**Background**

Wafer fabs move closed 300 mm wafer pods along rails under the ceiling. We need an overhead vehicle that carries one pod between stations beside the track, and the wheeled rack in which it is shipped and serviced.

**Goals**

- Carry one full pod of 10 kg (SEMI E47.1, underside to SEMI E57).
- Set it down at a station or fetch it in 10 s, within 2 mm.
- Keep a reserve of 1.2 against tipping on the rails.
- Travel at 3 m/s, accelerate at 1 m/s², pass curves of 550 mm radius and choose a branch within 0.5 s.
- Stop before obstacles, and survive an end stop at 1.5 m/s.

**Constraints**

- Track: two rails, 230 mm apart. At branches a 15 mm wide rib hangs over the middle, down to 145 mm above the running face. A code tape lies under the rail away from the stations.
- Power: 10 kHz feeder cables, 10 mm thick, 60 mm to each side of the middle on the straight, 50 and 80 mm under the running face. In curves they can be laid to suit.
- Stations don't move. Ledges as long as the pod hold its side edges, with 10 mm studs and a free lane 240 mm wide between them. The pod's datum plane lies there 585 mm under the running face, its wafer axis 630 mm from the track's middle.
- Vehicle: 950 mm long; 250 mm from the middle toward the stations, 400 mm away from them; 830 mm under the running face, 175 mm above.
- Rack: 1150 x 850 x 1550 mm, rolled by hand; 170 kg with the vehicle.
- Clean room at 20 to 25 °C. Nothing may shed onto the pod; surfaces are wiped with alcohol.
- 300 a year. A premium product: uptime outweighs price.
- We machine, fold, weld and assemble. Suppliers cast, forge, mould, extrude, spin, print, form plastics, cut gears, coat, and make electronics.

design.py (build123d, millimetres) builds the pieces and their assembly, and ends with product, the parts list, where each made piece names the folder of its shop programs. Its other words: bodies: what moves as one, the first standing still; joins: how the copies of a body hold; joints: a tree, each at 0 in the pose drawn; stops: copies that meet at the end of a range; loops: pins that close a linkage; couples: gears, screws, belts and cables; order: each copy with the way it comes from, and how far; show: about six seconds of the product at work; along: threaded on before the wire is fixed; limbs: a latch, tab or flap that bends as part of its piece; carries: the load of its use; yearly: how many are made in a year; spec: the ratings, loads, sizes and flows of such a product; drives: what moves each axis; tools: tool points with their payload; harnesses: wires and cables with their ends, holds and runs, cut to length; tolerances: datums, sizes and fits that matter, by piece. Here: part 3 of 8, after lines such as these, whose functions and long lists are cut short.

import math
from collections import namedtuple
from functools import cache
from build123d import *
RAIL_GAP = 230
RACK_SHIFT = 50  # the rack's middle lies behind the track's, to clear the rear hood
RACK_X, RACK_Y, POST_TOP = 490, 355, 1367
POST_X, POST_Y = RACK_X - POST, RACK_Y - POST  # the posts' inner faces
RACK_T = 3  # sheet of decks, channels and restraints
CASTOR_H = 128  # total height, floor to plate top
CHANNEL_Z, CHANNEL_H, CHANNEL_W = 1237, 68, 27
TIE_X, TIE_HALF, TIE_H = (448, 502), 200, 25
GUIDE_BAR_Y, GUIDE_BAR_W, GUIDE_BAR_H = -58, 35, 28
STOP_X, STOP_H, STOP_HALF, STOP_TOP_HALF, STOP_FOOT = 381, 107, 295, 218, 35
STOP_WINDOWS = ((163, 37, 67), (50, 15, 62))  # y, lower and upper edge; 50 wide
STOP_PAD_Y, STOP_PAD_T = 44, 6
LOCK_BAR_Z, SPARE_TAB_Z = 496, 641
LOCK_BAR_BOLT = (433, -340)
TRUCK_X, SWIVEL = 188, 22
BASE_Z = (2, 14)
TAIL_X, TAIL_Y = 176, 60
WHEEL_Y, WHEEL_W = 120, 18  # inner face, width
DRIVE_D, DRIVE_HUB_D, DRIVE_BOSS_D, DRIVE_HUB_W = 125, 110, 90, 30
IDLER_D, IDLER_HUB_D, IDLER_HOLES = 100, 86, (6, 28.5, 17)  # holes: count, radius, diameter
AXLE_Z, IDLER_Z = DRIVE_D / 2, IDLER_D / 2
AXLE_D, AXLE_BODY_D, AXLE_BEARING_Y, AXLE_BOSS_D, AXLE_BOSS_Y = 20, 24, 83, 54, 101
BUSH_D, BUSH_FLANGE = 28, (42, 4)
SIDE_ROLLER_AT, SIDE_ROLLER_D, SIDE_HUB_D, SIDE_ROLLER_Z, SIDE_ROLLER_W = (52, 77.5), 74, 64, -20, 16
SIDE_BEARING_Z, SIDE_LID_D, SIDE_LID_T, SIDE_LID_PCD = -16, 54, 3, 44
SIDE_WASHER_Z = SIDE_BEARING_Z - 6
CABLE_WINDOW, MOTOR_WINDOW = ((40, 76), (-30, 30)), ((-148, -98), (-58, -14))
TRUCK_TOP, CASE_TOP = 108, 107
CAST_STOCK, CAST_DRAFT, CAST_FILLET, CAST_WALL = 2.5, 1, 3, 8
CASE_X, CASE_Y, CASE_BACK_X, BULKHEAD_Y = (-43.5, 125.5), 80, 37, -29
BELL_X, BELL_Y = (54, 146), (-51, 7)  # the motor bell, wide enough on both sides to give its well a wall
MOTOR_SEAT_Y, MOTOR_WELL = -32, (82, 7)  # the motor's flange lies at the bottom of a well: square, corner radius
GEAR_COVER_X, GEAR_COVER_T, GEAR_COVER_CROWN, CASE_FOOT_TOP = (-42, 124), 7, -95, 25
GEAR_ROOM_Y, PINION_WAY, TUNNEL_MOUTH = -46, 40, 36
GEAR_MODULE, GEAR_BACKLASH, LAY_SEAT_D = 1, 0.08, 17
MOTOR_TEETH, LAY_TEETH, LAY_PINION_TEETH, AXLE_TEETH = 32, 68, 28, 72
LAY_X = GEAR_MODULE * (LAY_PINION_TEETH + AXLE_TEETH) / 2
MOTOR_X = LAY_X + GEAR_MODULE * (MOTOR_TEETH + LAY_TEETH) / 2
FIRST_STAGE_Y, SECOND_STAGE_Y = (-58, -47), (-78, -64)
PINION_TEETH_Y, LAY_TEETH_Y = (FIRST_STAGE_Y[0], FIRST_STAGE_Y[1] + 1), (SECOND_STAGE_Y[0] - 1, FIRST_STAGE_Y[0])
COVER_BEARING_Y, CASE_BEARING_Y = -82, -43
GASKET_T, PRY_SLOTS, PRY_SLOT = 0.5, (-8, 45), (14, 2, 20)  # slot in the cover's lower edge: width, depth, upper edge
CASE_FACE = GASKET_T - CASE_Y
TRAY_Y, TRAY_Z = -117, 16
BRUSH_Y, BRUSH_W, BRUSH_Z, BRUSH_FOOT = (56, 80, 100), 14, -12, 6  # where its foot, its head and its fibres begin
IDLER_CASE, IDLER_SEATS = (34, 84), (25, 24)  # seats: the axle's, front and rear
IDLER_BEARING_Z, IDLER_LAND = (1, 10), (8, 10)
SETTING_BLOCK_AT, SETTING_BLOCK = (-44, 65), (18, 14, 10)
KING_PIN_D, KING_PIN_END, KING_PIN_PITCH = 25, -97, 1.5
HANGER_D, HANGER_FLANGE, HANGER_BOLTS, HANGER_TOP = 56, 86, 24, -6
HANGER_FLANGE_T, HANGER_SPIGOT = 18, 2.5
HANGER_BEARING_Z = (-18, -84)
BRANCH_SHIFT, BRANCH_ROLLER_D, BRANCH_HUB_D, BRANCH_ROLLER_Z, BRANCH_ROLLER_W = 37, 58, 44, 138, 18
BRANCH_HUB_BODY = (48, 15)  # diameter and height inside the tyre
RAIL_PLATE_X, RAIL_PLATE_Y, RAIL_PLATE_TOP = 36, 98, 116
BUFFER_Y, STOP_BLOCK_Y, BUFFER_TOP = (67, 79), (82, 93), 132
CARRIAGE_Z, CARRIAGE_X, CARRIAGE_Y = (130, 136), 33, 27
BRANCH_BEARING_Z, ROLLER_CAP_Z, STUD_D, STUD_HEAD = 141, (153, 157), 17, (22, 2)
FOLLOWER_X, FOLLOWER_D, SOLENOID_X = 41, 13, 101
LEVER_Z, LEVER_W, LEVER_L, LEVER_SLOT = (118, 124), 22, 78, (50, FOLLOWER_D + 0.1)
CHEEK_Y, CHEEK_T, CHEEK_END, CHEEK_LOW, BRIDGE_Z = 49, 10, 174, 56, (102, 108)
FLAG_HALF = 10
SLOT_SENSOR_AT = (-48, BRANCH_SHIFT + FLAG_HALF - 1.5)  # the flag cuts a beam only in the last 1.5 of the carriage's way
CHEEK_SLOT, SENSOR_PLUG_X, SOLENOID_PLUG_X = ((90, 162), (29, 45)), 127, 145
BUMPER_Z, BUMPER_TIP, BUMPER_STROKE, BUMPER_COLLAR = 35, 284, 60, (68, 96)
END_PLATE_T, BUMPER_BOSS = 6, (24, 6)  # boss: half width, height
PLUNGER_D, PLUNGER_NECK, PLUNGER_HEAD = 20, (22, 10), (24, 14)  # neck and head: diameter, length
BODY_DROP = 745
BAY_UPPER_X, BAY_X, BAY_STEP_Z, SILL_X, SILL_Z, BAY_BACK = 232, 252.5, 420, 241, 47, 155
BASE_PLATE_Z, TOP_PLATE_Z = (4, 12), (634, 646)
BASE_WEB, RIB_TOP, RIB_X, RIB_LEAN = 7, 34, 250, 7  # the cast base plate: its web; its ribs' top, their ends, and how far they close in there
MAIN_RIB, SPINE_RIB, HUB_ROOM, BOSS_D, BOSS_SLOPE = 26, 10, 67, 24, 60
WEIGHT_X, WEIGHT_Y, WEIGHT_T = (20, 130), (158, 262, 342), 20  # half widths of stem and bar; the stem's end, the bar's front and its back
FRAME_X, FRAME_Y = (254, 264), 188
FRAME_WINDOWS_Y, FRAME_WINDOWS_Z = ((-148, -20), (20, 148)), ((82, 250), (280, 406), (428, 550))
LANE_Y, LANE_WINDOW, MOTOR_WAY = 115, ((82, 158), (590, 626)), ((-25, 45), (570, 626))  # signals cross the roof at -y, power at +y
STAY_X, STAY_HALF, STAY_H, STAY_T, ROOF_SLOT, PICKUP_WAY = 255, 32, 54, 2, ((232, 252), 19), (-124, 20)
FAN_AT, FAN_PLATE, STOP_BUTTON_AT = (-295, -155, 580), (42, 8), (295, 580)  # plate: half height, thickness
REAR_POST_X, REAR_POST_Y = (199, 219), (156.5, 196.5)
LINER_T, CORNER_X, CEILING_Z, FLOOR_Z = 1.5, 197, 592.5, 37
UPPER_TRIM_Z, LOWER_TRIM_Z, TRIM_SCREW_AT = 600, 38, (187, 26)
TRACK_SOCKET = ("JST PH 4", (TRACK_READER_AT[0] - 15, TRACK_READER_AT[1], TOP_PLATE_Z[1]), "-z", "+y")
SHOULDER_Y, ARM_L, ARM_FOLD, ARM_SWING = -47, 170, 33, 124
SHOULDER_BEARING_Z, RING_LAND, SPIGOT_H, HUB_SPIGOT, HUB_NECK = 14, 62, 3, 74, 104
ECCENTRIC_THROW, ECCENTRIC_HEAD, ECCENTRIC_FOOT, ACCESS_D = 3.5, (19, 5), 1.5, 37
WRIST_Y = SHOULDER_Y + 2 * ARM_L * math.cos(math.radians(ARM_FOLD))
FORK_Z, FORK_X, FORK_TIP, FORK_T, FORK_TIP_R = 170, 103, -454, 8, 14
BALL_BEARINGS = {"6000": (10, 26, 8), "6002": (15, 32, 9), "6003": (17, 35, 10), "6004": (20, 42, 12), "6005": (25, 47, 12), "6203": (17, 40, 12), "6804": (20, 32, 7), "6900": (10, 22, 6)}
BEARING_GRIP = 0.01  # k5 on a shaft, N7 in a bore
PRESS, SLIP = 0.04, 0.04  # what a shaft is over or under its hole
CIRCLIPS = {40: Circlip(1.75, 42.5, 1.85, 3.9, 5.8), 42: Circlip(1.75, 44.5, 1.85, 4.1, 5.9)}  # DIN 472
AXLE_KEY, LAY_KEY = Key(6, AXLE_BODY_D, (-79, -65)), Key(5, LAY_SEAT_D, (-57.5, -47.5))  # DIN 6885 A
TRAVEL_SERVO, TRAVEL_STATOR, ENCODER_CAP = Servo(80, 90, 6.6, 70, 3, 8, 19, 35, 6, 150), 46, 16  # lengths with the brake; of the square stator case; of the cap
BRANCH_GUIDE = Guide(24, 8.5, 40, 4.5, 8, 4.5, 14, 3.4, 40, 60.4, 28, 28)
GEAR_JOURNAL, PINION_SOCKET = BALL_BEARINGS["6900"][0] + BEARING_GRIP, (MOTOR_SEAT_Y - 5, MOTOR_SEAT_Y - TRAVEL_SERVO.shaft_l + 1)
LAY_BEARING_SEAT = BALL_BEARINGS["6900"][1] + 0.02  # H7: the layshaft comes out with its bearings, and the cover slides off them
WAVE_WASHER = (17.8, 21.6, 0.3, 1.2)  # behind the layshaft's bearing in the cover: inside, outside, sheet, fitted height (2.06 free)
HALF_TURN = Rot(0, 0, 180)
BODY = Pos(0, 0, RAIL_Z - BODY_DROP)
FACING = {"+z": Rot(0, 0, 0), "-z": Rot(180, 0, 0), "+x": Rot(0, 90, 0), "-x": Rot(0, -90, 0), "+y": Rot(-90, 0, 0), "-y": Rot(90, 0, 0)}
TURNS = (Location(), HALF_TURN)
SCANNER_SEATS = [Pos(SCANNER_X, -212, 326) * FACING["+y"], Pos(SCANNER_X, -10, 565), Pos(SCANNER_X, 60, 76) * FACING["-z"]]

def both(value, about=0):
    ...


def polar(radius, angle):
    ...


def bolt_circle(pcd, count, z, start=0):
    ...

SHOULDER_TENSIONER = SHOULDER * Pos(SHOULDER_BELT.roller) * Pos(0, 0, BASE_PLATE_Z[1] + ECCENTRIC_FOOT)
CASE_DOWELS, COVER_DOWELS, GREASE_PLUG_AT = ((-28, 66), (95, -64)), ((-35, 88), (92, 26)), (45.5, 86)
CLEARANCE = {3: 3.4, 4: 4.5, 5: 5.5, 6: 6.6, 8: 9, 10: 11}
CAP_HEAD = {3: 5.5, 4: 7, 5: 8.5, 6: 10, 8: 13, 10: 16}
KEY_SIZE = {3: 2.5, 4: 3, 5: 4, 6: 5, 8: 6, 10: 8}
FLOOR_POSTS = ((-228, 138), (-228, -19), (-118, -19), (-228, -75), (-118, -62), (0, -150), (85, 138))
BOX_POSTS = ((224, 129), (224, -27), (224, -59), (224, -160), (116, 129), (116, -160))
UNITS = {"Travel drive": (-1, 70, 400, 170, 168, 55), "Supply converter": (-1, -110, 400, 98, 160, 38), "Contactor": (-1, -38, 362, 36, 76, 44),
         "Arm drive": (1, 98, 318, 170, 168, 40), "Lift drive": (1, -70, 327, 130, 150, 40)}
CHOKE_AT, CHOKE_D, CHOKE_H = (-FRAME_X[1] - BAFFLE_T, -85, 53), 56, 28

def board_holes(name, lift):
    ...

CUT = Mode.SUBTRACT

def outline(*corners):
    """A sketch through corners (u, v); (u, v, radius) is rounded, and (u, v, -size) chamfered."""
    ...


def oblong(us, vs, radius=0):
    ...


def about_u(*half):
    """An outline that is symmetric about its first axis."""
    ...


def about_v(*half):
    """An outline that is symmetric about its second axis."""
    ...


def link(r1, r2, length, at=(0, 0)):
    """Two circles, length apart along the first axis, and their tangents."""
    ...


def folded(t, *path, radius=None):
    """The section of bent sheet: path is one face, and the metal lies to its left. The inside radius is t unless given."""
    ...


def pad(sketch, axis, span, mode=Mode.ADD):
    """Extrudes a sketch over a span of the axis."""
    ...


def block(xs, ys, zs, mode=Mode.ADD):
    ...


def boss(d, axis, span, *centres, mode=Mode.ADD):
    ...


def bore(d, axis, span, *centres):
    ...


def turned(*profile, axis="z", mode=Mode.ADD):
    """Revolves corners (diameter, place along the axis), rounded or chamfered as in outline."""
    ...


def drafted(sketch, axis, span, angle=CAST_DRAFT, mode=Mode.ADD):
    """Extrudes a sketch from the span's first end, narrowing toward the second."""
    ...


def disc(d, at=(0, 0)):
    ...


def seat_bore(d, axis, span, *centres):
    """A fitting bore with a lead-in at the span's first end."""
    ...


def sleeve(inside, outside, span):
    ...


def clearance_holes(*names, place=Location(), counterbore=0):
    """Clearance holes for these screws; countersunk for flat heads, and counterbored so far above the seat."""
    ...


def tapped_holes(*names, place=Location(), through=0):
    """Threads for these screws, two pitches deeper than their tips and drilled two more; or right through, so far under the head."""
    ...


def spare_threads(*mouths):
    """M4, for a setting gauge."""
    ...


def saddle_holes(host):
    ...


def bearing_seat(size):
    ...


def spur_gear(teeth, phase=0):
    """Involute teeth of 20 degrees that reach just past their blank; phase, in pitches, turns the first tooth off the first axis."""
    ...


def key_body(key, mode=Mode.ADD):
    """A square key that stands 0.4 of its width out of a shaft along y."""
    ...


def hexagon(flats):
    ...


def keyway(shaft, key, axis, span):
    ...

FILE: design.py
@cache
def make_bottom_tie():
    with BuildPart() as tie:
        pad(folded(RACK_T, (TIE_X[1], -TIE_H), (TIE_X[1], 0), (TIE_X[0], 0), (TIE_X[0], -TIE_H)), "y", both(TIE_HALF))
        clearance_holes("Tie bolt", place=Pos(0, 0, -CASTOR_H))
    return tie.part


def make_guide_bar():
    with BuildPart() as bar:
        pad(folded(RACK_T, (GUIDE_BAR_Y + GUIDE_BAR_W, 0), (GUIDE_BAR_Y, 0), (GUIDE_BAR_Y, -GUIDE_BAR_H)), "x", both(RACK_X))
        clearance_holes("Guide bar screw", place=Pos(0, 0, -CHANNEL_Z))
    return bar.part


@cache
def make_stop_plate():
    with BuildPart() as plate:
        pad(folded(RACK_T, (STOP_X + 27, STOP_H), (STOP_X, STOP_H), (STOP_X, 0), (STOP_X + STOP_FOOT, 0)), "y", both(STOP_HALF))
        pad(about_v((STOP_HALF, 0), (STOP_HALF, 20), (STOP_TOP_HALF, STOP_H - 7), (STOP_TOP_HALF, STOP_H)), "x", (STOP_X, RACK_X), Mode.INTERSECT)
        for side in (-1, 1):
            pad(outline((STOP_X + 8, side * STOP_TOP_HALF), (STOP_X + 27, side * STOP_TOP_HALF), (STOP_X + 27, side * (STOP_TOP_HALF - 24))), "z", (STOP_H - 4, STOP_H), CUT)
            pad(oblong((STOP_X + 14, STOP_X + 30), both(3.3, side * (STOP_HALF - 20)), 3.3), "z", (0, RACK_T), CUT)
            for y, low, high in STOP_WINDOWS:
                pad(oblong(both(25, side * y), (low, high), 2), "x", (STOP_X, STOP_X + RACK_T), CUT)
        fillet(plate.edges().filter_by(Axis.Z).group_by(Axis.X)[-1], 6)
    return plate.part


@cache
def make_stop_pad():
    with BuildPart() as cushion:
        pad(oblong(both(17), (8, 58), 2), "x", (-STOP_PAD_T, 0))
    return cushion.part


def make_lock_bar():
    x = LOCK_BAR_BOLT[0]
    with BuildPart() as bar:
        front = -RACK_Y - 2 * RACK_T
        pad(folded(RACK_T, (-POST_Y, RACK_T), (front, RACK_T), (front, -23)), "x", both(POST_X))
        pad(about_v((x, front), (x, -RACK_Y + 1), (POST_X - 3, -RACK_Y + 1, 3), (POST_X - 3, -POST_Y, 3)), "z", both(30), Mode.INTERSECT)
        clearance_holes("Lock bar bolt", place=Pos(0, 0, -LOCK_BAR_Z))
        clearance_holes("Fork clamp screw", place=Pos(0, 0, -LOCK_BAR_Z))
    return bar.part


def make_fork_clamp():
    """Its lip stands before the fork's tip and keeps the arm folded."""
    with BuildPart() as clamp:
        lip = round(WRIST_Y + FORK_TIP - RACK_SHIFT - 3)
        pad(folded(RACK_T, (lip, -20), (lip, 2 * RACK_T), (-RACK_Y, 2 * RACK_T)), "x", both(27))
        clearance_holes("Fork clamp screw", place=Pos(0, 0, -LOCK_BAR_Z))
    return clamp.part


# ---- Trucks
def truck_base_holes():
    seat_bore(KING_PIN_D, "z", (BASE_Z[1] - 4, BASE_Z[0]))
    bore(37, "z", (BASE_Z[1] - 4, BASE_Z[1]))
    tapped_holes("Side roller screw")
    clearance_holes("Cheek screw", counterbore=6)
    pad(oblong(*CABLE_WINDOW, 10), "z", BASE_Z, CUT)

def make_drive_truck_base():
    with BuildPart() as base:
        pad(about_u((TAIL_X, TAIL_Y, 14), (70, TAIL_Y, 6), (60, 104, 3), (42, 104, 3), (30, 80, 8), (-30, 80, 8), (-42, 104, 3), (-60, 104, 3), (-70, 80, 8), (-149, 80, 4), (-172, 24, 10)), "z", BASE_Z)
        truck_base_holes()
        tapped_holes("Gear case bolt", place=HALF_TURN)
        tapped_holes("Brush screw", place=HALF_TURN, through=20)
        bore(6, "z", BASE_Z, *[(-x, -y) for x, y in CASE_DOWELS])
        pad(oblong(*MOTOR_WINDOW, 10), "z", BASE_Z, CUT)
        saddle_holes("Drive truck base")
    return base.part


def make_idler_truck_base():
    with BuildPart() as base:
        pad(about_u((TAIL_X + 4, TAIL_Y, 3), (70, TAIL_Y, 6), (60, 104, 3), (42, 104, 3), (30, 84, 8), (-30, 84, 8), (-42, 108, 3), (-62, 108, 6), (-74, 76, 10), (-59, 44, 20)), "z", BASE_Z)
        truck_base_holes()
        tapped_holes("Idler housing bolt", "Setting block screw")
        spare_threads(*[Pos(x, side * TAIL_Y, sum(BASE_Z) / 2) * FACING[way] for x in (120, 148) for side, way in ((-1, "-y"), (1, "+y"))])
        saddle_holes("Idler truck base")
    return base.part


@cache
def make_king_pin():
    top, head, neck = BASE_Z[1] - 0.5, BASE_Z[1] - 4, (HANGER_BEARING_Z[1] - 1, HANGER_BEARING_Z[1] + 2)
    with BuildPart() as pin:
        turned((0, top), (36, top, -0.5), (36, head, -0.3), (KING_PIN_D + PRESS, head, 0.4), (KING_PIN_D + PRESS, BASE_Z[0]), (KING_PIN_D, BASE_Z[0] - 0.5),
               (KING_PIN_D, neck[1]), (22.7, neck[1]), (22.7, neck[0]), (KING_PIN_D, neck[0]), (KING_PIN_D, KING_PIN_END, -1), (0, KING_PIN_END))
    return pin.part


@cache
def make_turned_spacer(inside, outside, height):
    with BuildPart() as spacer:
        turned((inside, 0), (outside, 0), (outside, height, -0.3), (inside, height, -0.3))
    return spacer.part


def make_king_pin_spacer():
    return make_turned_spacer(KING_PIN_D + 0.2, 31, BASE_Z[0] - HANGER_TOP)


def make_hanger_sleeve():
    return make_turned_spacer(KING_PIN_D + 0.2, 31, HANGER_BEARING_Z[0] - HANGER_BEARING_Z[1] - BALL_BEARINGS["6005"][2])


@cache
def make_king_pin_nut():
    with BuildPart() as nut:
        turned((KING_PIN_D, 0), (32, 0), (38, -2), (38, -7), (32, -7), (32, -10.5, 1), (KING_PIN_D, -10.5))
        with PolarLocations(19, 4):
            Box(4, 5, 14, mode=CUT)
    return nut.part


@cache
def make_hanger_housing():
    foot, seat, lower = TOP_PLATE_Z[1] - BODY_DROP, bearing_seat("6005"), HANGER_BEARING_Z[1] + BALL_BEARINGS["6005"][2]
    with BuildPart() as housing:
        turned((seat, foot - HANGER_SPIGOT, -0.5), (HANGER_D - 0.1, foot - HANGER_SPIGOT, -0.5), (HANGER_D - 0.1, foot), (HANGER_FLANGE, foot, -0.5),
               (HANGER_FLANGE, foot + HANGER_FLANGE_T, -0.5), (HANGER_D, foot + HANGER_FLANGE_T, 0.8), (HANGER_D, HANGER_TOP, -0.5), (seat, HANGER_TOP, -0.5),
               (seat, HANGER_BEARING_Z[0]), (41, HANGER_BEARING_Z[0]), (41, lower), (seat, lower))
        tapped_holes("Hanger screw", place=Pos(-TRUCK_X, 0, -BODY_DROP))
    return housing.part


@cache
def make_tyre(hub, d, width):
    with BuildPart() as tyre:
        turned((hub, 0), (d, 0, 2), (d, width, 2), (hub, width))
    return tyre.part


@cache
def make_side_roller_hub():
    seat, shoulder, top = bearing_seat("6002"), SIDE_BEARING_Z - SIDE_ROLLER_Z, SIDE_ROLLER_W
    with BuildPart() as hub:
        turned((27, 0, -0.3), (SIDE_HUB_D, 0), (SIDE_HUB_D, top), (SIDE_LID_D, top, -0.3), (SIDE_LID_D, top - SIDE_LID_T), (seat, top - SIDE_LID_T, -0.5), (seat, shoulder), (27, shoulder))
        tapped_holes("Roller lid screw")
    return hub.part


@cache
def make_side_roller_lid():
    with BuildPart() as lid:
        sleeve(27, SIDE_LID_D - 1, (SIDE_ROLLER_W - SIDE_LID_T, SIDE_ROLLER_W))
        clearance_holes("Roller lid screw")
    return lid.part


@cache
def make_side_roller_washer():
    """Clamps the bearing's inner ring, and is thick enough to stay flat."""
    with BuildPart() as washer:
        turned((10.5, SIDE_WASHER_Z), (20, SIDE_WASHER_Z, -0.5), (20, SIDE_BEARING_Z, -0.5), (10.5, SIDE_BEARING_Z))
    return washer.part


@cache
def make_side_roller_spacer():
    d, _, width = BALL_BEARINGS["6002"]
    end, shoulder = SIDE_BEARING_Z + 0.3, SIDE_BEARING_Z + width
    with BuildPart() as spacer:
        turned((10.2, end), (d, end, -0.5), (d, shoulder), (20, shoulder, -0.3), (20, BASE_Z[0], -0.3), (10.2, BASE_Z[0]))
    return spacer.part


@cache
def gear_case_outside():
    """As cast, with stock on the foot, the cover's face, the axle's boss and the top pad."""
    foot, front, mouth = BASE_Z[1] - CAST_STOCK, -CASE_Y - CAST_STOCK - 1.5, BELL_Y[1]
    with BuildPart() as form:
        drafted(outline((CASE_X[0], front, 5), (CASE_X[1], front, 5), (CASE_X[1], BELL_Y[0], 4), (BELL_X[1], BELL_Y[0], 5), (BELL_X[1], mouth, 4),
                        (BELL_X[0], mouth, 4), (BELL_X[0], BULKHEAD_Y, 4), (CASE_BACK_X, BULKHEAD_Y, 4), (CASE_BACK_X, CASE_Y, 6), (-CASE_BACK_X, CASE_Y, 6),
                        (-CASE_BACK_X, -16, 8), (CASE_X[0], -24, 8)), "z", (foot, CASE_TOP))
        fillet(form.edges().group_by(Axis.Z)[-1], 2)
        feet = [oblong((-68, -30), both(14, y), 6) for y in both(48)] + [outline((118, -78), (149, -78, 5), (171, -24, 10), (171, 0, 6), (118, 0))]
        for sketch in feet:
            drafted(sketch, "z", (foot, CASE_FOOT_TOP + 1.5))
            fillet(form.edges(Select.NEW).group_by(Axis.Z)[-1], CAST_FILLET)
        boss(AXLE_BOSS_D, "y", (CASE_Y - 5, AXLE_BOSS_Y + CAST_STOCK), (0, AXLE_Z))
        fillet(form.edges(Select.NEW), CAST_FILLET)
        drafted(oblong(both(31.5), both(70), 6), "z", (CASE_TOP, TRUCK_TOP + CAST_STOCK), 10)
        fillet(form.edges().filter_by_position(Axis.Z, CASE_TOP, CASE_TOP).filter_by(lambda e: abs(e.center().X) < 32 and abs(e.center().Y) < 71), 2)
    return form.part


@cache
def gear_case_room():
    """What the core leaves hollow: gear room and axle tunnel, each open through a machined face, and motor bell, open through its mouth as cast."""
    axle, lay, motor = (0, AXLE_Z), (LAY_X, AXLE_Z), (MOTOR_X, AXLE_Z)
    heights, bulkhead, front = (BASE_Z[1] + CAST_WALL, CASE_TOP - CAST_WALL), GEAR_ROOM_Y + CAST_WALL, (-CASE_Y - 10, GEAR_ROOM_Y - CAST_STOCK)
    with BuildPart() as room:
        pad(oblong(both(CASE_BACK_X - CAST_WALL - 1), heights, 26), "y", (bulkhead, CASE_Y - CAST_WALL))
        pad(motor_well(CAST_STOCK), "y", (MOTOR_SEAT_Y + CAST_STOCK, BELL_Y[1] + 10))
        fillet([e for e in room.edges() if e.bounding_box().size.Y < 1], CAST_FILLET)
        for teeth, centre in ((AXLE_TEETH, axle), (LAY_TEETH, lay)):
            boss(GEAR_MODULE * teeth - 1, "y", front, centre)
        pad(oblong((LAY_X, MOTOR_X + 16), both(24, AXLE_Z), 8), "y", front)
        fillet(room.edges().filter_by_position(Axis.Y, front[1] - 0.1, front[1] + 0.1), CAST_FILLET)
        boss(52, "y", (front[1], bulkhead), axle)
        boss(TUNNEL_MOUTH - 2 * CAST_STOCK, "y", (0, AXLE_BOSS_Y + 10), axle)
        boss(PINION_WAY, "y", (front[1] - CAST_FILLET, 0), motor)
    return room.part


def motor_well(stock=0):
    half = MOTOR_WELL[0] / 2 - stock
    return oblong(both(half, MOTOR_X), both(half, AXLE_Z), MOTOR_WELL[1])


def gear_room(span):
    for teeth, x in ((AXLE_TEETH, 0), (LAY_TEETH, LAY_X)):
        bore(GEAR_MODULE * (teeth + 4), "y", span, (x, AXLE_Z))
    pad(oblong((LAY_X, MOTOR_X + PINION_WAY / 2 + 0.5), both(26.5, AXLE_Z), 10), "y", span, CUT)


def make_gear_case():
    axle, lay, motor, room = (0, AXLE_Z), (LAY_X, AXLE_Z), (MOTOR_X, AXLE_Z), (-CASE_Y, GEAR_ROOM_Y)
    with BuildPart() as case:
        add(gear_case_outside())
        add(gear_case_room(), mode=CUT)
        block(both(200), (CASE_FACE, AXLE_BOSS_Y), (BASE_Z[1], TRUCK_TOP), Mode.INTERSECT)
        pad(motor_well(), "y", (MOTOR_SEAT_Y, BELL_Y[1]), CUT)
        gear_room(room)
        bore(TUNNEL_MOUTH, "y", (0, AXLE_BEARING_Y), axle)
        axle_seat(1)
        seat_bore(LAY_BEARING_SEAT, "y", (GEAR_ROOM_Y, CASE_BEARING_Y + 6), lay)
        bore(17, "y", (GEAR_ROOM_Y, CASE_BEARING_Y + 7), lay)
        seat_bore(TRAVEL_SERVO.spigot, "y", (MOTOR_SEAT_Y, MOTOR_SEAT_Y - 4), motor)
        bore(6, "z", (0, BASE_Z[1] + 9), *CASE_DOWELS)
        bore(4, "y", (-CASE_Y, 7 - CASE_Y), *COVER_DOWELS)
        bore(8, "y", (GEAR_ROOM_Y, BULKHEAD_Y), GREASE_PLUG_AT)
        clearance_holes("Gear case bolt", counterbore=20)
        tapped_holes("Gear cover screw", "Tray screw", "Travel motor screw", "Rail plate screw")
    return case.part


def axle_seat(side):
    """The seat of an axle bearing, with the groove for its circlip."""
    clip, outer = CIRCLIPS[42], AXLE_BEARING_Y + BALL_BEARINGS["6004"][2]
    seat_bore(bearing_seat("6004"), "y", (side * AXLE_BOSS_Y, side * AXLE_BEARING_Y), (0, AXLE_Z))
    bore(clip.groove, "y", (side * outer, side * (outer + clip.slot)), (0, AXLE_Z))


@cache
def gear_cover_casting():
    face = -CASE_Y - GEAR_COVER_T
    with BuildPart() as form:
        drafted(oblong(GEAR_COVER_X, (BASE_Z[1] + 3, CASE_TOP + 1), 4), "y", (CAST_STOCK - CASE_Y, face), 2)
        fillet(form.edges().group_by(Axis.Y)[0], 1)
        drafted(link(31, 16, MOTOR_X, (0, AXLE_Z)), "y", (face, GEAR_COVER_CROWN), 2)
        fillet(form.faces().filter_by(Plane.XZ).sort_by(Axis.Y)[1].inner_wires()[0].edges(), 2)
        fillet(form.edges().group_by(Axis.Y)[0], 1.5)
        drafted(disc(AXLE_BOSS_D, (0, AXLE_Z)), "y", (GEAR_COVER_CROWN, -AXLE_BOSS_Y - CAST_STOCK), 2)
        fillet(form.faces().filter_by(Plane.XZ).sort_by(Axis.Y)[1].inner_wires()[0].edges(), 2)
        drafted(disc(TUNNEL_MOUTH - 2 * CAST_STOCK, (0, AXLE_Z)), "y", (-AXLE_BOSS_Y - CAST_STOCK, CAST_STOCK - CASE_Y), 5, CUT)
    return form.part


def make_gear_cover():
    lay, (width, depth, top) = (LAY_X, AXLE_Z), PRY_SLOT
    floor = COVER_BEARING_Y - BALL_BEARINGS["6900"][2] - WAVE_WASHER[3]
    with BuildPart() as cover:
        add(gear_cover_casting())
        block(both(200), (-AXLE_BOSS_Y, -CASE_Y), both(200), Mode.INTERSECT)
        bore(TUNNEL_MOUTH, "y", (-AXLE_BOSS_Y, -CASE_Y), (0, AXLE_Z))
        axle_seat(-1)
        seat_bore(LAY_BEARING_SEAT, "y", (-CASE_Y, floor), lay)
        bore(17, "y", (floor - 0.5, -CASE_Y), lay)
        for x in PRY_SLOTS:
            pad(oblong(both(width / 2, x), (0, top), width / 2), "y", (-CASE_Y - depth, -CASE_Y), CUT)
        bore(4, "y", (-AXLE_BOSS_Y, -CASE_Y), *COVER_DOWELS)  # right through, to be reamed with the case
        clearance_holes("Gear cover screw", counterbore=10)
        clearance_holes("Tray screw")
    return cover.part


def make_gear_gasket():
    span = (-CASE_Y, CASE_FACE)
    with BuildPart() as gasket:
        pad(oblong(GEAR_COVER_X, (BASE_Z[1] + 3, CASE_TOP), 4), "y", span)
        gear_room(span)
        bore(CLEARANCE[4], "y", span, *COVER_DOWELS)
        clearance_holes("Gear cover screw", "Tray screw")
    return gasket.part


def gear_blank(teeth):
    return GEAR_MODULE * (teeth + 2)


def gear_teeth(teeth, span, phase=0):
    """Cuts the gaps between the teeth of a blank along y."""
    pad(Face(Wire.make_circle(gear_blank(teeth)), [spur_gear(teeth, phase).outer_wire()]), "y", span, CUT)


def make_motor_pinion():
    """Keyed on the motor's shaft, with its teeth over the shaft's middle; it draws out of the case with the motor."""
    teeth, (end, nose), inside, hub = PINION_TEETH_Y, PINION_SOCKET, TRAVEL_SERVO.shaft, 29
    with BuildPart() as pinion:
        turned((inside, nose, -0.5), (hub, nose, -0.5), (hub, teeth[0]), *[(gear_blank(MOTOR_TEETH), y) for y in teeth], (hub, teeth[1]), (hub, end, -0.5), (inside, end, -0.5), axis="y")
        gear_teeth(MOTOR_TEETH, teeth)
        keyway(inside, TRAVEL_SERVO.key, "y", PINION_SOCKET)
        tapped_holes("Pinion set screw")
    return pinion.part


def make_layshaft():
    journal, teeth = GEAR_JOURNAL, LAY_TEETH_Y
    with BuildPart() as shaft:
        turned((0, COVER_BEARING_Y - 6), (journal, COVER_BEARING_Y - 6, -0.5), (journal, COVER_BEARING_Y), (13, COVER_BEARING_Y), (13, teeth[0], 1), *[(gear_blank(LAY_PINION_TEETH), y) for y in teeth],
               (LAY_SEAT_D + PRESS, teeth[1], 0.4), (LAY_SEAT_D + PRESS, FIRST_STAGE_Y[1] + 1.5, -0.5), (13, FIRST_STAGE_Y[1] + 1.5, 0.4), (13, CASE_BEARING_Y), (journal, CASE_BEARING_Y),
               (journal, CASE_BEARING_Y + 6, -0.5), (0, CASE_BEARING_Y + 6), axis="y")
        gear_teeth(LAY_PINION_TEETH, teeth, 0.5)
        key_body(LAY_KEY, CUT)
    return shaft.part


def make_wave_washer():
    """Takes up the gasket's squeeze and the seats' tolerance, and preloads the layshaft's bearings with 30 N."""
    inside, outside, sheet, height = WAVE_WASHER
    with BuildPart() as washer:
        sleeve(inside, outside, (0, height))
        for k in range(6):
            pad(outline((0, 0), *[polar(outside, turn) for turn in both(28, 60 * k)]), "z", (sheet, height) if k % 2 else (0, height - sheet), CUT)
    return washer.part


def keyed_gear(teeth, span, key, phase):
    turned((key.shaft, span[0], -0.5), *[(gear_blank(teeth), y) for y in span], (key.shaft, span[1], -0.5), axis="y")
    gear_teeth(teeth, span, phase)
    keyway(key.shaft, key.width, "y", span)


def make_lay_gear():
    with BuildPart() as gear:
        keyed_gear(LAY_TEETH, FIRST_STAGE_Y, LAY_KEY, 0.5)
    return gear.part


def make_axle_gear():
    with BuildPart() as gear:
        keyed_gear(AXLE_TEETH, SECOND_STAGE_Y, AXLE_KEY, 0)
    return gear.part


def make_drive_axle():
    end, journal, wheel, body, collar = WHEEL_Y + DRIVE_HUB_W + 7, AXLE_D + BEARING_GRIP, AXLE_D - 0.02, AXLE_BODY_D - 0.5, SECOND_STAGE_Y[1]
    stub = [(0, end), (wheel, end, -1), (wheel, AXLE_BOSS_Y), (journal, AXLE_BOSS_Y - 1), (journal, AXLE_BEARING_Y)]
    with BuildPart() as axle:
        turned(*stub, (body, AXLE_BEARING_Y, -0.3), (body, collar + 5, 1), (AXLE_BODY_D + 4, collar + 5, -0.3), (AXLE_BODY_D + 4, collar, -0.3), (AXLE_BODY_D + PRESS, collar, 0.4),
               (AXLE_BODY_D + PRESS, -AXLE_BEARING_Y, -0.5), *[(d, -y, *edge) for d, y, *edge in reversed(stub)], axis="y")
        key_body(AXLE_KEY, CUT)
        for side in (-1, 1):  # centre holes
            drafted(disc(5), "y", (side * end, side * (end - 4)), 30, CUT)
    return axle.part


@cache
def make_drive_wheel_hub():
    with BuildPart() as hub:
        turned((BUSH_D, 0, -0.5), (DRIVE_HUB_D, 0), (DRIVE_HUB_D, WHEEL_W), (DRIVE_BOSS_D, WHEEL_W, 1), (DRIVE_BOSS_D, DRIVE_HUB_W, -1), (BUSH_D, DRIVE_HUB_W, -0.5))
    return hub.part


@cache
def make_locking_bush():
    """As tightened: its cones press it into the hub and onto the axle."""
    inside, outside = AXLE_D - 0.05, BUSH_D + 0.03
    with BuildPart() as bush:
        top, heads = DRIVE_HUB_W + BUSH_FLANGE[1], [p[:2] for p in bolt_circle(33, 8, 0)]
        turned((inside, 8), (outside, 8), (outside, DRIVE_HUB_W), (BUSH_FLANGE[0], DRIVE_HUB_W), (BUSH_FLANGE[0], top), (inside, top))
        boss(CAP_HEAD[4], "z", (top, top + 4), *heads)
        for head in heads:
            pad(Pos(*head) * hexagon(KEY_SIZE[4]), "z", (top + 2, top + 4), CUT)
        pad(Rot(0, 0, 22.5) * oblong((0, BUSH_FLANGE[0]), both(0.75)), "z", (0, top), CUT)
    return bush.part


def make_drip_tray():
    face = -CASE_Y - GEAR_COVER_T
    with BuildPart() as tray:
        pad(folded(1.5, (TRAY_Y, TRAY_Z + 7.5), (TRAY_Y, TRAY_Z), (face, TRAY_Z), (face, TRAY_Z + 22)), "x", (CASE_X[0] + 2, CASE_X[1] - 3))
        block((-24, 104), (face - 4, face), (TRAY_Z, TRAY_Z + 22), CUT)
        clearance_holes("Tray screw")
    return tray.part


def make_earthing_brush():
    """Its fibres wipe the rear rail's inner face, between two side rollers."""
    foot, head, fibres = BRUSH_Y
    with BuildPart() as brush:
        block(both(BRUSH_W / 2), (foot, head), (BASE_Z[0] - BRUSH_FOOT, BASE_Z[0]))
        block(both(BRUSH_W / 2), (head, fibres), (BRUSH_Z - 6, BASE_Z[0]))
        pad(oblong(both(4), (head, RAIL_GAP / 2), 4), "z", both(3, BRUSH_Z))
        clearance_holes("Brush screw")
    return brush.part


@cache
def idler_housing_casting():
    """An open box that parts at x = 0, with stock below, above and on the two ledges for the setting blocks."""
    (half, end), foot, top = IDLER_CASE, BASE_Z[1] - CAST_STOCK, TRUCK_TOP + CAST_STOCK
    wall, bulge = end - 10, end - 24
    with BuildPart() as form:
        drafted(oblong(both(end), (foot, top), 3), "x", (0, half))
        window = about_v((wall, BASE_Z[1] + 10, 4), (wall, IDLER_Z - 18, 3), (bulge, IDLER_Z - 18, 3), (bulge, IDLER_Z + 18, 3), (wall, IDLER_Z + 18, 4), (wall, TRUCK_TOP - 10, 6))
        drafted(window, "x", (half, 0), 1.5 * CAST_DRAFT, CUT)
        for y in both(36):
            drafted(oblong(both(12, y), (foot, CASE_FOOT_TOP + 3.5), 2), "x", (0, 56))
        mirror(about=Plane.YZ)
        for y in both(SETTING_BLOCK_AT[1]):
            drafted(oblong(both(8, y), (BASE_Z[1] - 1, BASE_Z[1] + 9), 2), "x", (-half, -half - CAST_STOCK), 10)
    return form.part


def make_idler_housing():
    (half, end), axle = IDLER_CASE, (0, IDLER_Z)
    with BuildPart() as housing:
        add(idler_housing_casting())
        block(both(100), both(100), (BASE_Z[1], TRUCK_TOP), Mode.INTERSECT)
        for y in both(SETTING_BLOCK_AT[1]):
            block((-100, SETTING_BLOCK_AT[0] + SETTING_BLOCK[0] / 2), both(10, y), (0, TRUCK_TOP), CUT)
        bore(32, "y", (-end, 2 - end), axle)
        seat_bore(IDLER_SEATS[0], "y", (2 - end, 0), axle)
        bore(IDLER_SEATS[1], "y", (0, end), axle)
        clearance_holes("Idler housing bolt", counterbore=5)
        tapped_holes("Rail plate screw", through=16)
    return housing.part


@cache
def make_setting_block():
    """Squares the idler housing to the base."""
    with BuildPart() as stop:
        pad(oblong(both(SETTING_BLOCK[0] / 2), both(SETTING_BLOCK[1] / 2), -0.5), "z", (0, SETTING_BLOCK[2]))
        bore(CLEARANCE[6], "z", (0, SETTING_BLOCK[2]))
    return stop.part


def make_idler_axle():
    """Pressed in from the front, up to its collar."""
    shoulder, end, collar = WHEEL_Y + IDLER_BEARING_Z[0], WHEEL_Y + WHEEL_W - IDLER_BEARING_Z[0] - 0.4, 2 - IDLER_CASE[1]
    (front, rear), body = (d + PRESS for d in IDLER_SEATS), AXLE_BODY_D - 0.5
    stub = [(0, end), (AXLE_D, end, -0.5), (AXLE_D, shoulder), (body, shoulder, -0.3)]
    with BuildPart() as axle:
        turned(*stub, (body, IDLER_CASE[1] + 1), (rear, IDLER_CASE[1]), (rear, collar + 26), (front, collar + 24), (front, collar, 0.4), (29, collar, -0.3), (29, collar - 4, -0.5), (body, collar - 4, 1),
               *[(d, -y, *edge) for d, y, *edge in reversed(stub)], axis="y")
        for side, way in ((-1, "-y"), (1, "+y")):
            tapped_holes("Axle cap screw", place=Pos(0, side * WHEEL_Y, 0) * FACING[way])
    return axle.part


@cache
def make_idler_wheel_hub():
    """A land in its bore parts the two outer rings."""
    seat = bearing_seat("6804")
    with BuildPart() as hub:
        half = [(29.5, IDLER_LAND[0]), (seat, IDLER_LAND[0]), (seat, 0, -0.5), (38, 0), (38, 4), (77, 4), (77, 0), (IDLER_HUB_D, 0)]
        turned(*half, *[(d, WHEEL_W - z, *edge) for d, z, *edge in reversed(half)])
        with PolarLocations(IDLER_HOLES[1], IDLER_HOLES[0], start_angle=30):
            Hole(IDLER_HOLES[2] / 2)
    return hub.part


def make_idler_spacer():
    """The axle cap clamps both inner rings on it."""
    return make_turned_spacer(AXLE_D + 0.2, 23, IDLER_LAND[1] - IDLER_LAND[0])


@cache
def make_axle_cap():
    with BuildPart() as cap:
        inner = WHEEL_W - IDLER_BEARING_Z[0]
        turned((0, inner), (23, inner, -0.3), (23, WHEEL_W), (31, WHEEL_W), (31, WHEEL_W + 2, -0.5), (0, WHEEL_W + 2))
        clearance_holes("Axle cap screw")
    return cap.part


# ---- Branch gear
@cache
def make_rail_plate():
    with BuildPart() as plate:
        x, y = RAIL_PLATE_X, RAIL_PLATE_Y
        pad(about_u((x, y - 6), (x - 6, y), (6 - x, y), (-x, y - 6), (-x, SLOT_SENSOR_AT[1] + 5.5, 6), (-58, SLOT_SENSOR_AT[1] + 5.5, 2)), "z", (TRUCK_TOP, RAIL_PLATE_TOP))
        clearance_holes("Rail plate screw", counterbore=6)
        tapped_holes("Branch rail screw", "Stop block screw", "Slot sensor screw", through=22)
        spare_threads(*[turn * Pos(u, y, TRUCK_TOP + 4) * FACING["+y"] for turn in TURNS for u in both(10)])
    return plate.part


@cache
def make_stop_block():
    with BuildPart() as stop:
        block(both(RAIL_PLATE_X), STOP_BLOCK_Y, (RAIL_PLATE_TOP, BUFFER_TOP))
        chamfer(stop.edges().group_by(Axis.Z)[-1], 0.5)
        clearance_holes("Stop block screw", counterbore=5)
        clearance_holes("Buffer screw")
    return stop.part


@cache
def make_buffer_plate():
    with BuildPart() as plate:
        block(both(RAIL_PLATE_X), (BUFFER_Y[1], STOP_BLOCK_Y[0]), (RAIL_PLATE_TOP + 0.5, BUFFER_TOP))
        tapped_holes("Buffer screw")
    return plate.part


@cache
def make_buffer():
    with BuildPart() as buffer:
        block(both(RAIL_PLATE_X), BUFFER_Y, (RAIL_PLATE_TOP + 0.5, BUFFER_TOP))
        block(both(BRANCH_GUIDE.rail_w / 2 + 1), BUFFER_Y, (RAIL_PLATE_TOP, RAIL_PLATE_TOP + BRANCH_GUIDE.rail_h), CUT)
    return buffer.part


@cache
def make_branch_carriage():
    x, y, head = CARRIAGE_X, CARRIAGE_Y, CARRIAGE_Z[0] + STUD_HEAD[1] + 0.2
    with BuildPart() as carriage:
        pad(about_u((FOLLOWER_X + 7, 7, 6), (x, 7, 3.5), (x, y - 12), (x - 10, y), (10 - x, y), (-x, y - 12)), "z", CARRIAGE_Z)
        boss(23, "z", (CARRIAGE_Z[1], BRANCH_BEARING_Z))
        bore(STUD_HEAD[0] + 0.5, "z", (CARRIAGE_Z[0], head))
        seat_bore(STUD_D, "z", (head, BRANCH_BEARING_Z))
        bore(5, "z", CARRIAGE_Z, (FOLLOWER_X, 0))
        clearance_holes("Carriage screw", counterbore=4)
        tapped_holes("Sensor flag screw")
    return carriage.part


@cache
def make_roller_stud():
    """Pressed in from below; the cap's screw draws its head up and clamps the bearing."""
    low, top = CARRIAGE_Z[0] + 0.2, ROLLER_CAP_Z[0] - 0.3
    with BuildPart() as stud:
        turned((0, low), (STUD_HEAD[0], low, -0.3), (STUD_HEAD[0], low + STUD_HEAD[1]), (STUD_D + PRESS, low + STUD_HEAD[1], 0.4), (STUD_D + PRESS, BRANCH_BEARING_Z - 1),
               (STUD_D, BRANCH_BEARING_Z - 0.5), (STUD_D, top, -0.5), (0, top))
        tapped_holes("Roller cap screw")
    return stud.part


@cache
def make_branch_roller_hub():
    """The bearing lies between its shoulder and a circlip."""
    seat, low, clip, (body, step) = bearing_seat("6203"), BRANCH_BEARING_Z - BRANCH_ROLLER_Z, CIRCLIPS[40], BRANCH_HUB_BODY
    shoulder = low + BALL_BEARINGS["6203"][2]
    with BuildPart() as hub:
        turned((seat, 0, -0.3), (body, 0), (body, step), (BRANCH_HUB_D, step + 2), (BRANCH_HUB_D, BRANCH_ROLLER_W), (37, BRANCH_ROLLER_W, -1.5), (37, shoulder), (seat, shoulder))
        bore(clip.groove, "z", (low - clip.slot, low))
    return hub.part


@cache
def make_branch_roller_tyre():
    body, step = BRANCH_HUB_BODY
    with BuildPart() as tyre:
        add(make_tyre(BRANCH_HUB_D, BRANCH_ROLLER_D, BRANCH_ROLLER_W))
        turned((0, 0), (body, 0), (body, step), (BRANCH_HUB_D, step + 2), (0, step + 2), mode=CUT)
    return tyre.part


@cache
def make_roller_cap():
    low, high = ROLLER_CAP_Z
    with BuildPart() as cap:
        turned((0, low), (23, low), (23, low + 1), (29, low + 1), (29, high, -0.5), (0, high))
        clearance_holes("Roller cap screw")
    return cap.part


@cache
def make_cam_follower():
    with BuildPart() as follower:
        turned((0, -12), (FOLLOWER_D, -12), (FOLLOWER_D, -2), (9, -2), (9, 0), (5, 0), (5, 11.5), (0, 11.5))
    return follower.part


@cache
def make_sensor_flag():
    with BuildPart() as flag:
        blade = SLOT_SENSOR_AT[0] - 0.5
        pad(folded(1, (-CARRIAGE_X, CARRIAGE_Z[0] - 1), (-CARRIAGE_X, 140), (blade, 140), (blade, 123)), "y", both(FLAG_HALF))
        clearance_holes("Sensor flag screw", counterbore=20)
    return flag.part


@cache
def make_slot_sensor():
    with BuildPart() as sensor:
        block(both(8), both(4), (0, 13))
        block(both(4), (-13, 0), (0, 2))
        block(both(2.5), both(4), (5, 13), CUT)
        bore(3.2, "z", (0, 2), (0, -9))
    return sensor.part


@cache
def make_solenoid_cheek():
    with BuildPart() as cheek:
        span = both(CHEEK_T / 2)
        pad(outline((79, BASE_Z[1]), (CHEEK_END, BASE_Z[1]), (CHEEK_END, CHEEK_LOW), (120, CHEEK_LOW, 6), (120, BRIDGE_Z[0]), (79, BRIDGE_Z[0])), "y", span)
        pad(oblong((91, 109), (54, 92), 8), "y", span, CUT)
        pad(oblong(*CHEEK_SLOT, 8), "y", span, CUT)
        pad(oblong(both(20, SENSOR_PLUG_X), (0, BASE_Z[1] + 2), 6), "y", span, CUT)  # the plugs' ties pass here
        tapped_holes("Cheek screw", "Bridge screw", "End plate screw", place=Pos(0, -CHEEK_Y, 0))
    return cheek.part


@cache
def make_solenoid_bridge():
    with BuildPart() as bridge:
        edge = CHEEK_Y + CHEEK_T / 2
        pad(about_u((126, 20, 20), (120, edge, 2), (79, edge, 2), (73, 24, 3)), "z", BRIDGE_Z)
        bore(12, "z", BRIDGE_Z, (SOLENOID_X, 0))
        clearance_holes("Bridge screw", "Solenoid screw")
    return bridge.part


def make_truck_end_plate(bumper=False):
    with BuildPart() as plate:
        span = (CHEEK_END, CHEEK_END + END_PLATE_T)
        block(span, both(CHEEK_Y + CHEEK_T / 2), (BASE_Z[1], CHEEK_LOW))
        clearance_holes("End plate screw")
        if bumper:
            span = (CHEEK_END - BUMPER_BOSS[1], span[1])
            block(span, both(BUMPER_BOSS[0]), (BASE_Z[1], CHEEK_LOW))
            bore(25.5, "x", span, (0, BUMPER_Z))
    return plate.part


@cache
def make_solenoid_case():
    with BuildPart() as case:
        pad(oblong(both(22), both(30), 4), "z", (-46, 0))
        bore(8.1, "z", (-30, 0))
        bore(4, "z", (-8, 0), *[p[:2] for p in bolt_circle(34, 3, 0)])
    return case.part


@cache
def make_solenoid_shaft():
    with BuildPart() as shaft:
        boss(8, "z", (BRIDGE_Z[0] - 29.9, LEVER_Z[1]))
        block(both(4), (3.5, 4), (LEVER_Z[0] - 2, LEVER_Z[1]), CUT)
    return shaft.part


@cache
def make_branch_lever():
    with BuildPart() as lever:
        pad(about_u((-LEVER_W / 2, LEVER_W / 2, 10), (LEVER_L, LEVER_W / 2, 1)), "z", LEVER_Z)
        pad(oblong((LEVER_SLOT[0], LEVER_L + 10), both(LEVER_SLOT[1] / 2), LEVER_SLOT[1] / 2), "z", LEVER_Z, CUT)
        bore(8, "z", LEVER_Z)
        tapped_holes("Lever screw")
    return lever.part


def make_bumper_body():
    with BuildPart() as body:
        turned((0, 68), (25, 68), (25, 186), (PLUNGER_D + 0.1, 186), (PLUNGER_D + 0.1, 100), (0, 100))
    return body.part


def make_bumper_collar():
    with BuildPart() as collar:
        start, end = BUMPER_COLLAR
        turned((25, start), (36, start, 2), (36, start + 10), (30, start + 10), (30, end), (25, end))
    return collar.part


def make_bumper_rod():
    (neck, length), foot, top = PLUNGER_NECK, 100 + BUMPER_STROKE, BUMPER_TIP - PLUNGER_HEAD[1]
    with BuildPart() as rod:
        turned((0, foot), (PLUNGER_D, foot), (PLUNGER_D, top - length), (neck, top - length, -0.5), (neck, top), (0, top))
    return rod.part

def make_bumper_cap():
    d, length = PLUNGER_HEAD
    with BuildPart() as cap:
        turned((0, BUMPER_TIP - length), (d, BUMPER_TIP - length), (d, BUMPER_TIP, 1), (0, BUMPER_TIP))
    return cap.part


# ---- Body frame
def frame_outline():
    return about_v((FRAME_X[1] + 2, -FRAME_Y, 3), (FRAME_X[1] + 2, FRAME_Y, 3), (BAY_UPPER_X - 2, FRAME_Y, 4), (BAY_UPPER_X - 2, REAR_POST_Y[1], 3))


def base_casting(stock):
    """Two main ribs pass the shoulder and take the arm's moment to the end frames. All that is bolted on stands on pads."""
    web, edge = BASE_PLATE_Z[0] + BASE_WEB, FRAME_X[1] + 10
    (front, rear), (outer_front, outer_rear) = both(HUB_ROOM, SHOULDER_Y), both(HUB_ROOM + MAIN_RIB, SHOULDER_Y)
    roller = (BODY.inverse() * SHOULDER_TENSIONER * Pos(-ECCENTRIC_THROW, 0, 0)).position
    seat = [(SPINE_RIB / 2, outer_rear), (SPINE_RIB / 2, WEIGHT_Y[0] - 1), (WEIGHT_X[0] + 2, WEIGHT_Y[0] - 1), (WEIGHT_X[0] + 2, REAR_POST_Y[1] + 10)]
    right, left = ([(side * RIB_X, outer_front + RIB_LEAN, 6), (side * RIB_X, front + RIB_LEAN, 6), (x, front, radius), (x, rear, radius),
                    (side * RIB_X, rear - RIB_LEAN, 6), (side * RIB_X, outer_rear - RIB_LEAN, 6), *[(side * u, v, 6) for u, v in seat]]
                   for side, x, radius in ((1, -HUB_ROOM, HUB_ROOM - 6), (-1, -HUB_ROOM - MAIN_RIB, HUB_ROOM / 2)))
    pads = [disc(2 * HUB_ROOM - 8, (0, SHOULDER_Y)), disc(1.5 * BOSS_D, (roller.X, roller.Y)), *[disc(BOSS_D, at) for at in FLOOR_POSTS + BOX_POSTS],
            oblong((TRIM_SCREW_AT[0] - BOSS_D, edge), (-edge, outer_front + RIB_LEAN), 10), oblong(both(BOSS_D, -TRIM_SCREW_AT[0]), (-edge, BOSS_D - FRAME_Y), 10)]
    for side in (-1, 1):
        corner = (side * (REAR_POST_X[0] - 7), REAR_POST_Y[0] - 5)
        pads.append(outline(*[(side * edge, -edge), (side * edge, edge), (corner[0], edge), (*corner, 10), (side * (RIB_X - 1), corner[1], 6), (side * (RIB_X - 1), -edge)][::side]))
    with BuildPart() as form:
        block(both(edge + 5), both(edge + 5), (BASE_PLATE_Z[0] - stock, web))
        drafted(outline(*[(*at, 6) for at in right + left[::-1]]), "z", (web, RIB_TOP + stock), 2)
        fillet(form.faces().filter_by(Plane.XY).sort_by(Axis.Z)[1].inner_wires()[0].edges(), CAST_FILLET)
        for sketch in pads:
            drafted(sketch, "z", (web, BASE_PLATE_Z[1] + stock), BOSS_SLOPE)
        drafted(frame_outline(), "z", (BASE_PLATE_Z[0] - stock, RIB_TOP + stock), mode=Mode.INTERSECT)
    return form.part


def make_base_plate():
    with BuildPart() as plate:
        add(base_casting(stock=0))
        bore(RING_LAND, "z", (BASE_PLATE_Z[1] - 1, BASE_PLATE_Z[1]), (0, SHOULDER_Y))
        tapped_holes("Shoulder tensioner screw", place=BODY.inverse() * SHOULDER_TENSIONER)
        saddle_holes("Base plate")
        clearance_holes("Base plate screw", "Trim block screw")
        tapped_holes("Counterweight screw")
        clearance_holes("Shoulder foot screw", place=Pos(0, SHOULDER_Y, 0), counterbore=5)
        tapped_holes("Floor standoff", "Box standoff", "Cover bottom screw", through=12)
    return plate.part


def make_counterweight():
    """Lies in the rear hood, and keeps the rear wheels loaded when the fork holds a full pod out."""
    (stem, bar), (end, front, back) = WEIGHT_X, WEIGHT_Y
    with BuildPart() as weight:
        pad(about_v((stem, end, 3), (stem, front, 10), (bar, front, 10), (bar, back, 10)), "z", (RIB_TOP, RIB_TOP + WEIGHT_T))
        clearance_holes("Counterweight screw")
    return weight.part


def make_top_plate():
    with BuildPart() as plate:
        pad(frame_outline(), "z", TOP_PLATE_Z)
        for xs in ((-190, -135), (-105, -10), (10, 105), (135, 190)):  # lightening pockets underneath
            for ys in ((-160, -55), (55, 160)):
                pad(oblong(xs, ys, 10), "z", (TOP_PLATE_Z[0], TOP_PLATE_Z[1] - 4), CUT)
        clearance_holes("Top plate screw", counterbore=7)
        clearance_holes("Spine screw", "Hanger screw")
        tapped_holes("Ceiling standoff", "Upper trim screw", "Station link screw", "Cover top screw")
        tapped_holes("Pickup guard screw", through=16)
        for turn in TURNS:  # ways for the cables
            pad(turn * oblong(ROOF_SLOT[0], both(ROOF_SLOT[1]), 6), "z", TOP_PLATE_Z, CUT)
            tapped_holes("Stay screw", place=turn, through=16)
        seat_bore(PICKUP_WAY[1], "z", TOP_PLATE_Z[::-1], (PICKUP_WAY[0], 0))
        bore(14, "z", TOP_PLATE_Z, TRACK_SOCKET[1][:2])
        tapped_holes("Track reader screw", through=32)
        seat_bore(HANGER_D, "z", (TOP_PLATE_Z[1], TOP_PLATE_Z[1] - HANGER_SPIGOT - 0.5), *[(x, 0) for x in both(TRUCK_X)])
        saddle_holes("Top plate")
    return plate.part


def make_end_frame(side):
    span, hand = [side * x for x in FRAME_X], "Right" if side > 0 else "Left"
    with BuildPart() as frame:
        block(span, both(FRAME_Y), (BASE_PLATE_Z[1], TOP_PLATE_Z[0]))
        for ys in FRAME_WINDOWS_Y:
            for zs in FRAME_WINDOWS_Z:
                pad(oblong(ys, zs, 15), "x", span, CUT)
        tapped_holes("Base plate screw", "Top plate screw", f"{hand} liner screw", f"{hand} panel screw")
        (near, far), heights = LANE_WINDOW
        for ys in ((near, far), (-far if side > 0 else FAN_AT[1] + 2 * FAN_PLATE[1], -near)):
            pad(oblong(ys, heights, 10), "x", span, CUT)
        saddle_holes(f"{hand} end frame")
        if side > 0:
            pad(oblong(both(32, SHOULDER_Y), (0, FLOOR_Z - 2), 4), "x", span, CUT)  # way for the shoulder belt
            pad(oblong((-160, -135), (0, FLOOR_Z - 2), 7), "x", span, CUT)  # and for the arm's harness
            pad(oblong(both(10, UNITS["Lift drive"][1]), both(14, FRAME_WINDOWS_Z[0][1]), 8), "x", span, CUT)  # room for a clinch nut
            clearance_holes("Drive bracket screw")
            for seat in SCANNER_SEATS:
                clearance_holes("Scanner screw", place=seat)
        else:
            pad(oblong(*MOTOR_WAY, 10), "x", span, CUT)
            clearance_holes("Fan plate screw", "Earth stud")
            tapped_holes("Choke screw", "Baffle screw", through=CHOKE_H + 12)
            bore(CLEARANCE[4], "x", span, *[(y, z) for _, y, z in board_holes("Power board", 0) if not y])  # room for two standoffs' studs
    return frame.part


def make_rear_post(side):
    with BuildPart() as post:
        block([side * x for x in REAR_POST_X], REAR_POST_Y, (BASE_PLATE_Z[1], TOP_PLATE_Z[0]))
        tapped_holes("Base plate screw", "Top plate screw", "Corner liner screw", "Hood screw", "Home bracket screw")
    return post.part


@cache
def make_cable_stay():
    """Holds a truck's cables where they leave the roof."""
    foot = TOP_PLATE_Z[1]
    with BuildPart() as stay:
        pad(folded(STAY_T, (STAY_X - 20, foot), (STAY_X, foot), (STAY_X, foot + STAY_H)), "y", both(STAY_HALF))
        block((0, STAY_X), both(ROOF_SLOT[1] + 1), (foot, foot + 4 * STAY_T), CUT)
        for y in (-18, 0, 18):  # slots for the ties
            pad(oblong(both(2.5, y), both(4, foot + 22), 2), "x", (0, STAY_X), CUT)
        clearance_holes("Stay screw")
    return stay.part


# ---- Bay lining
def handed(side, *path):
    """A sheet's path for the right side, or its mirror image."""
    return path if side > 0 else [(-c[0], *c[1:]) for c in reversed(path)]
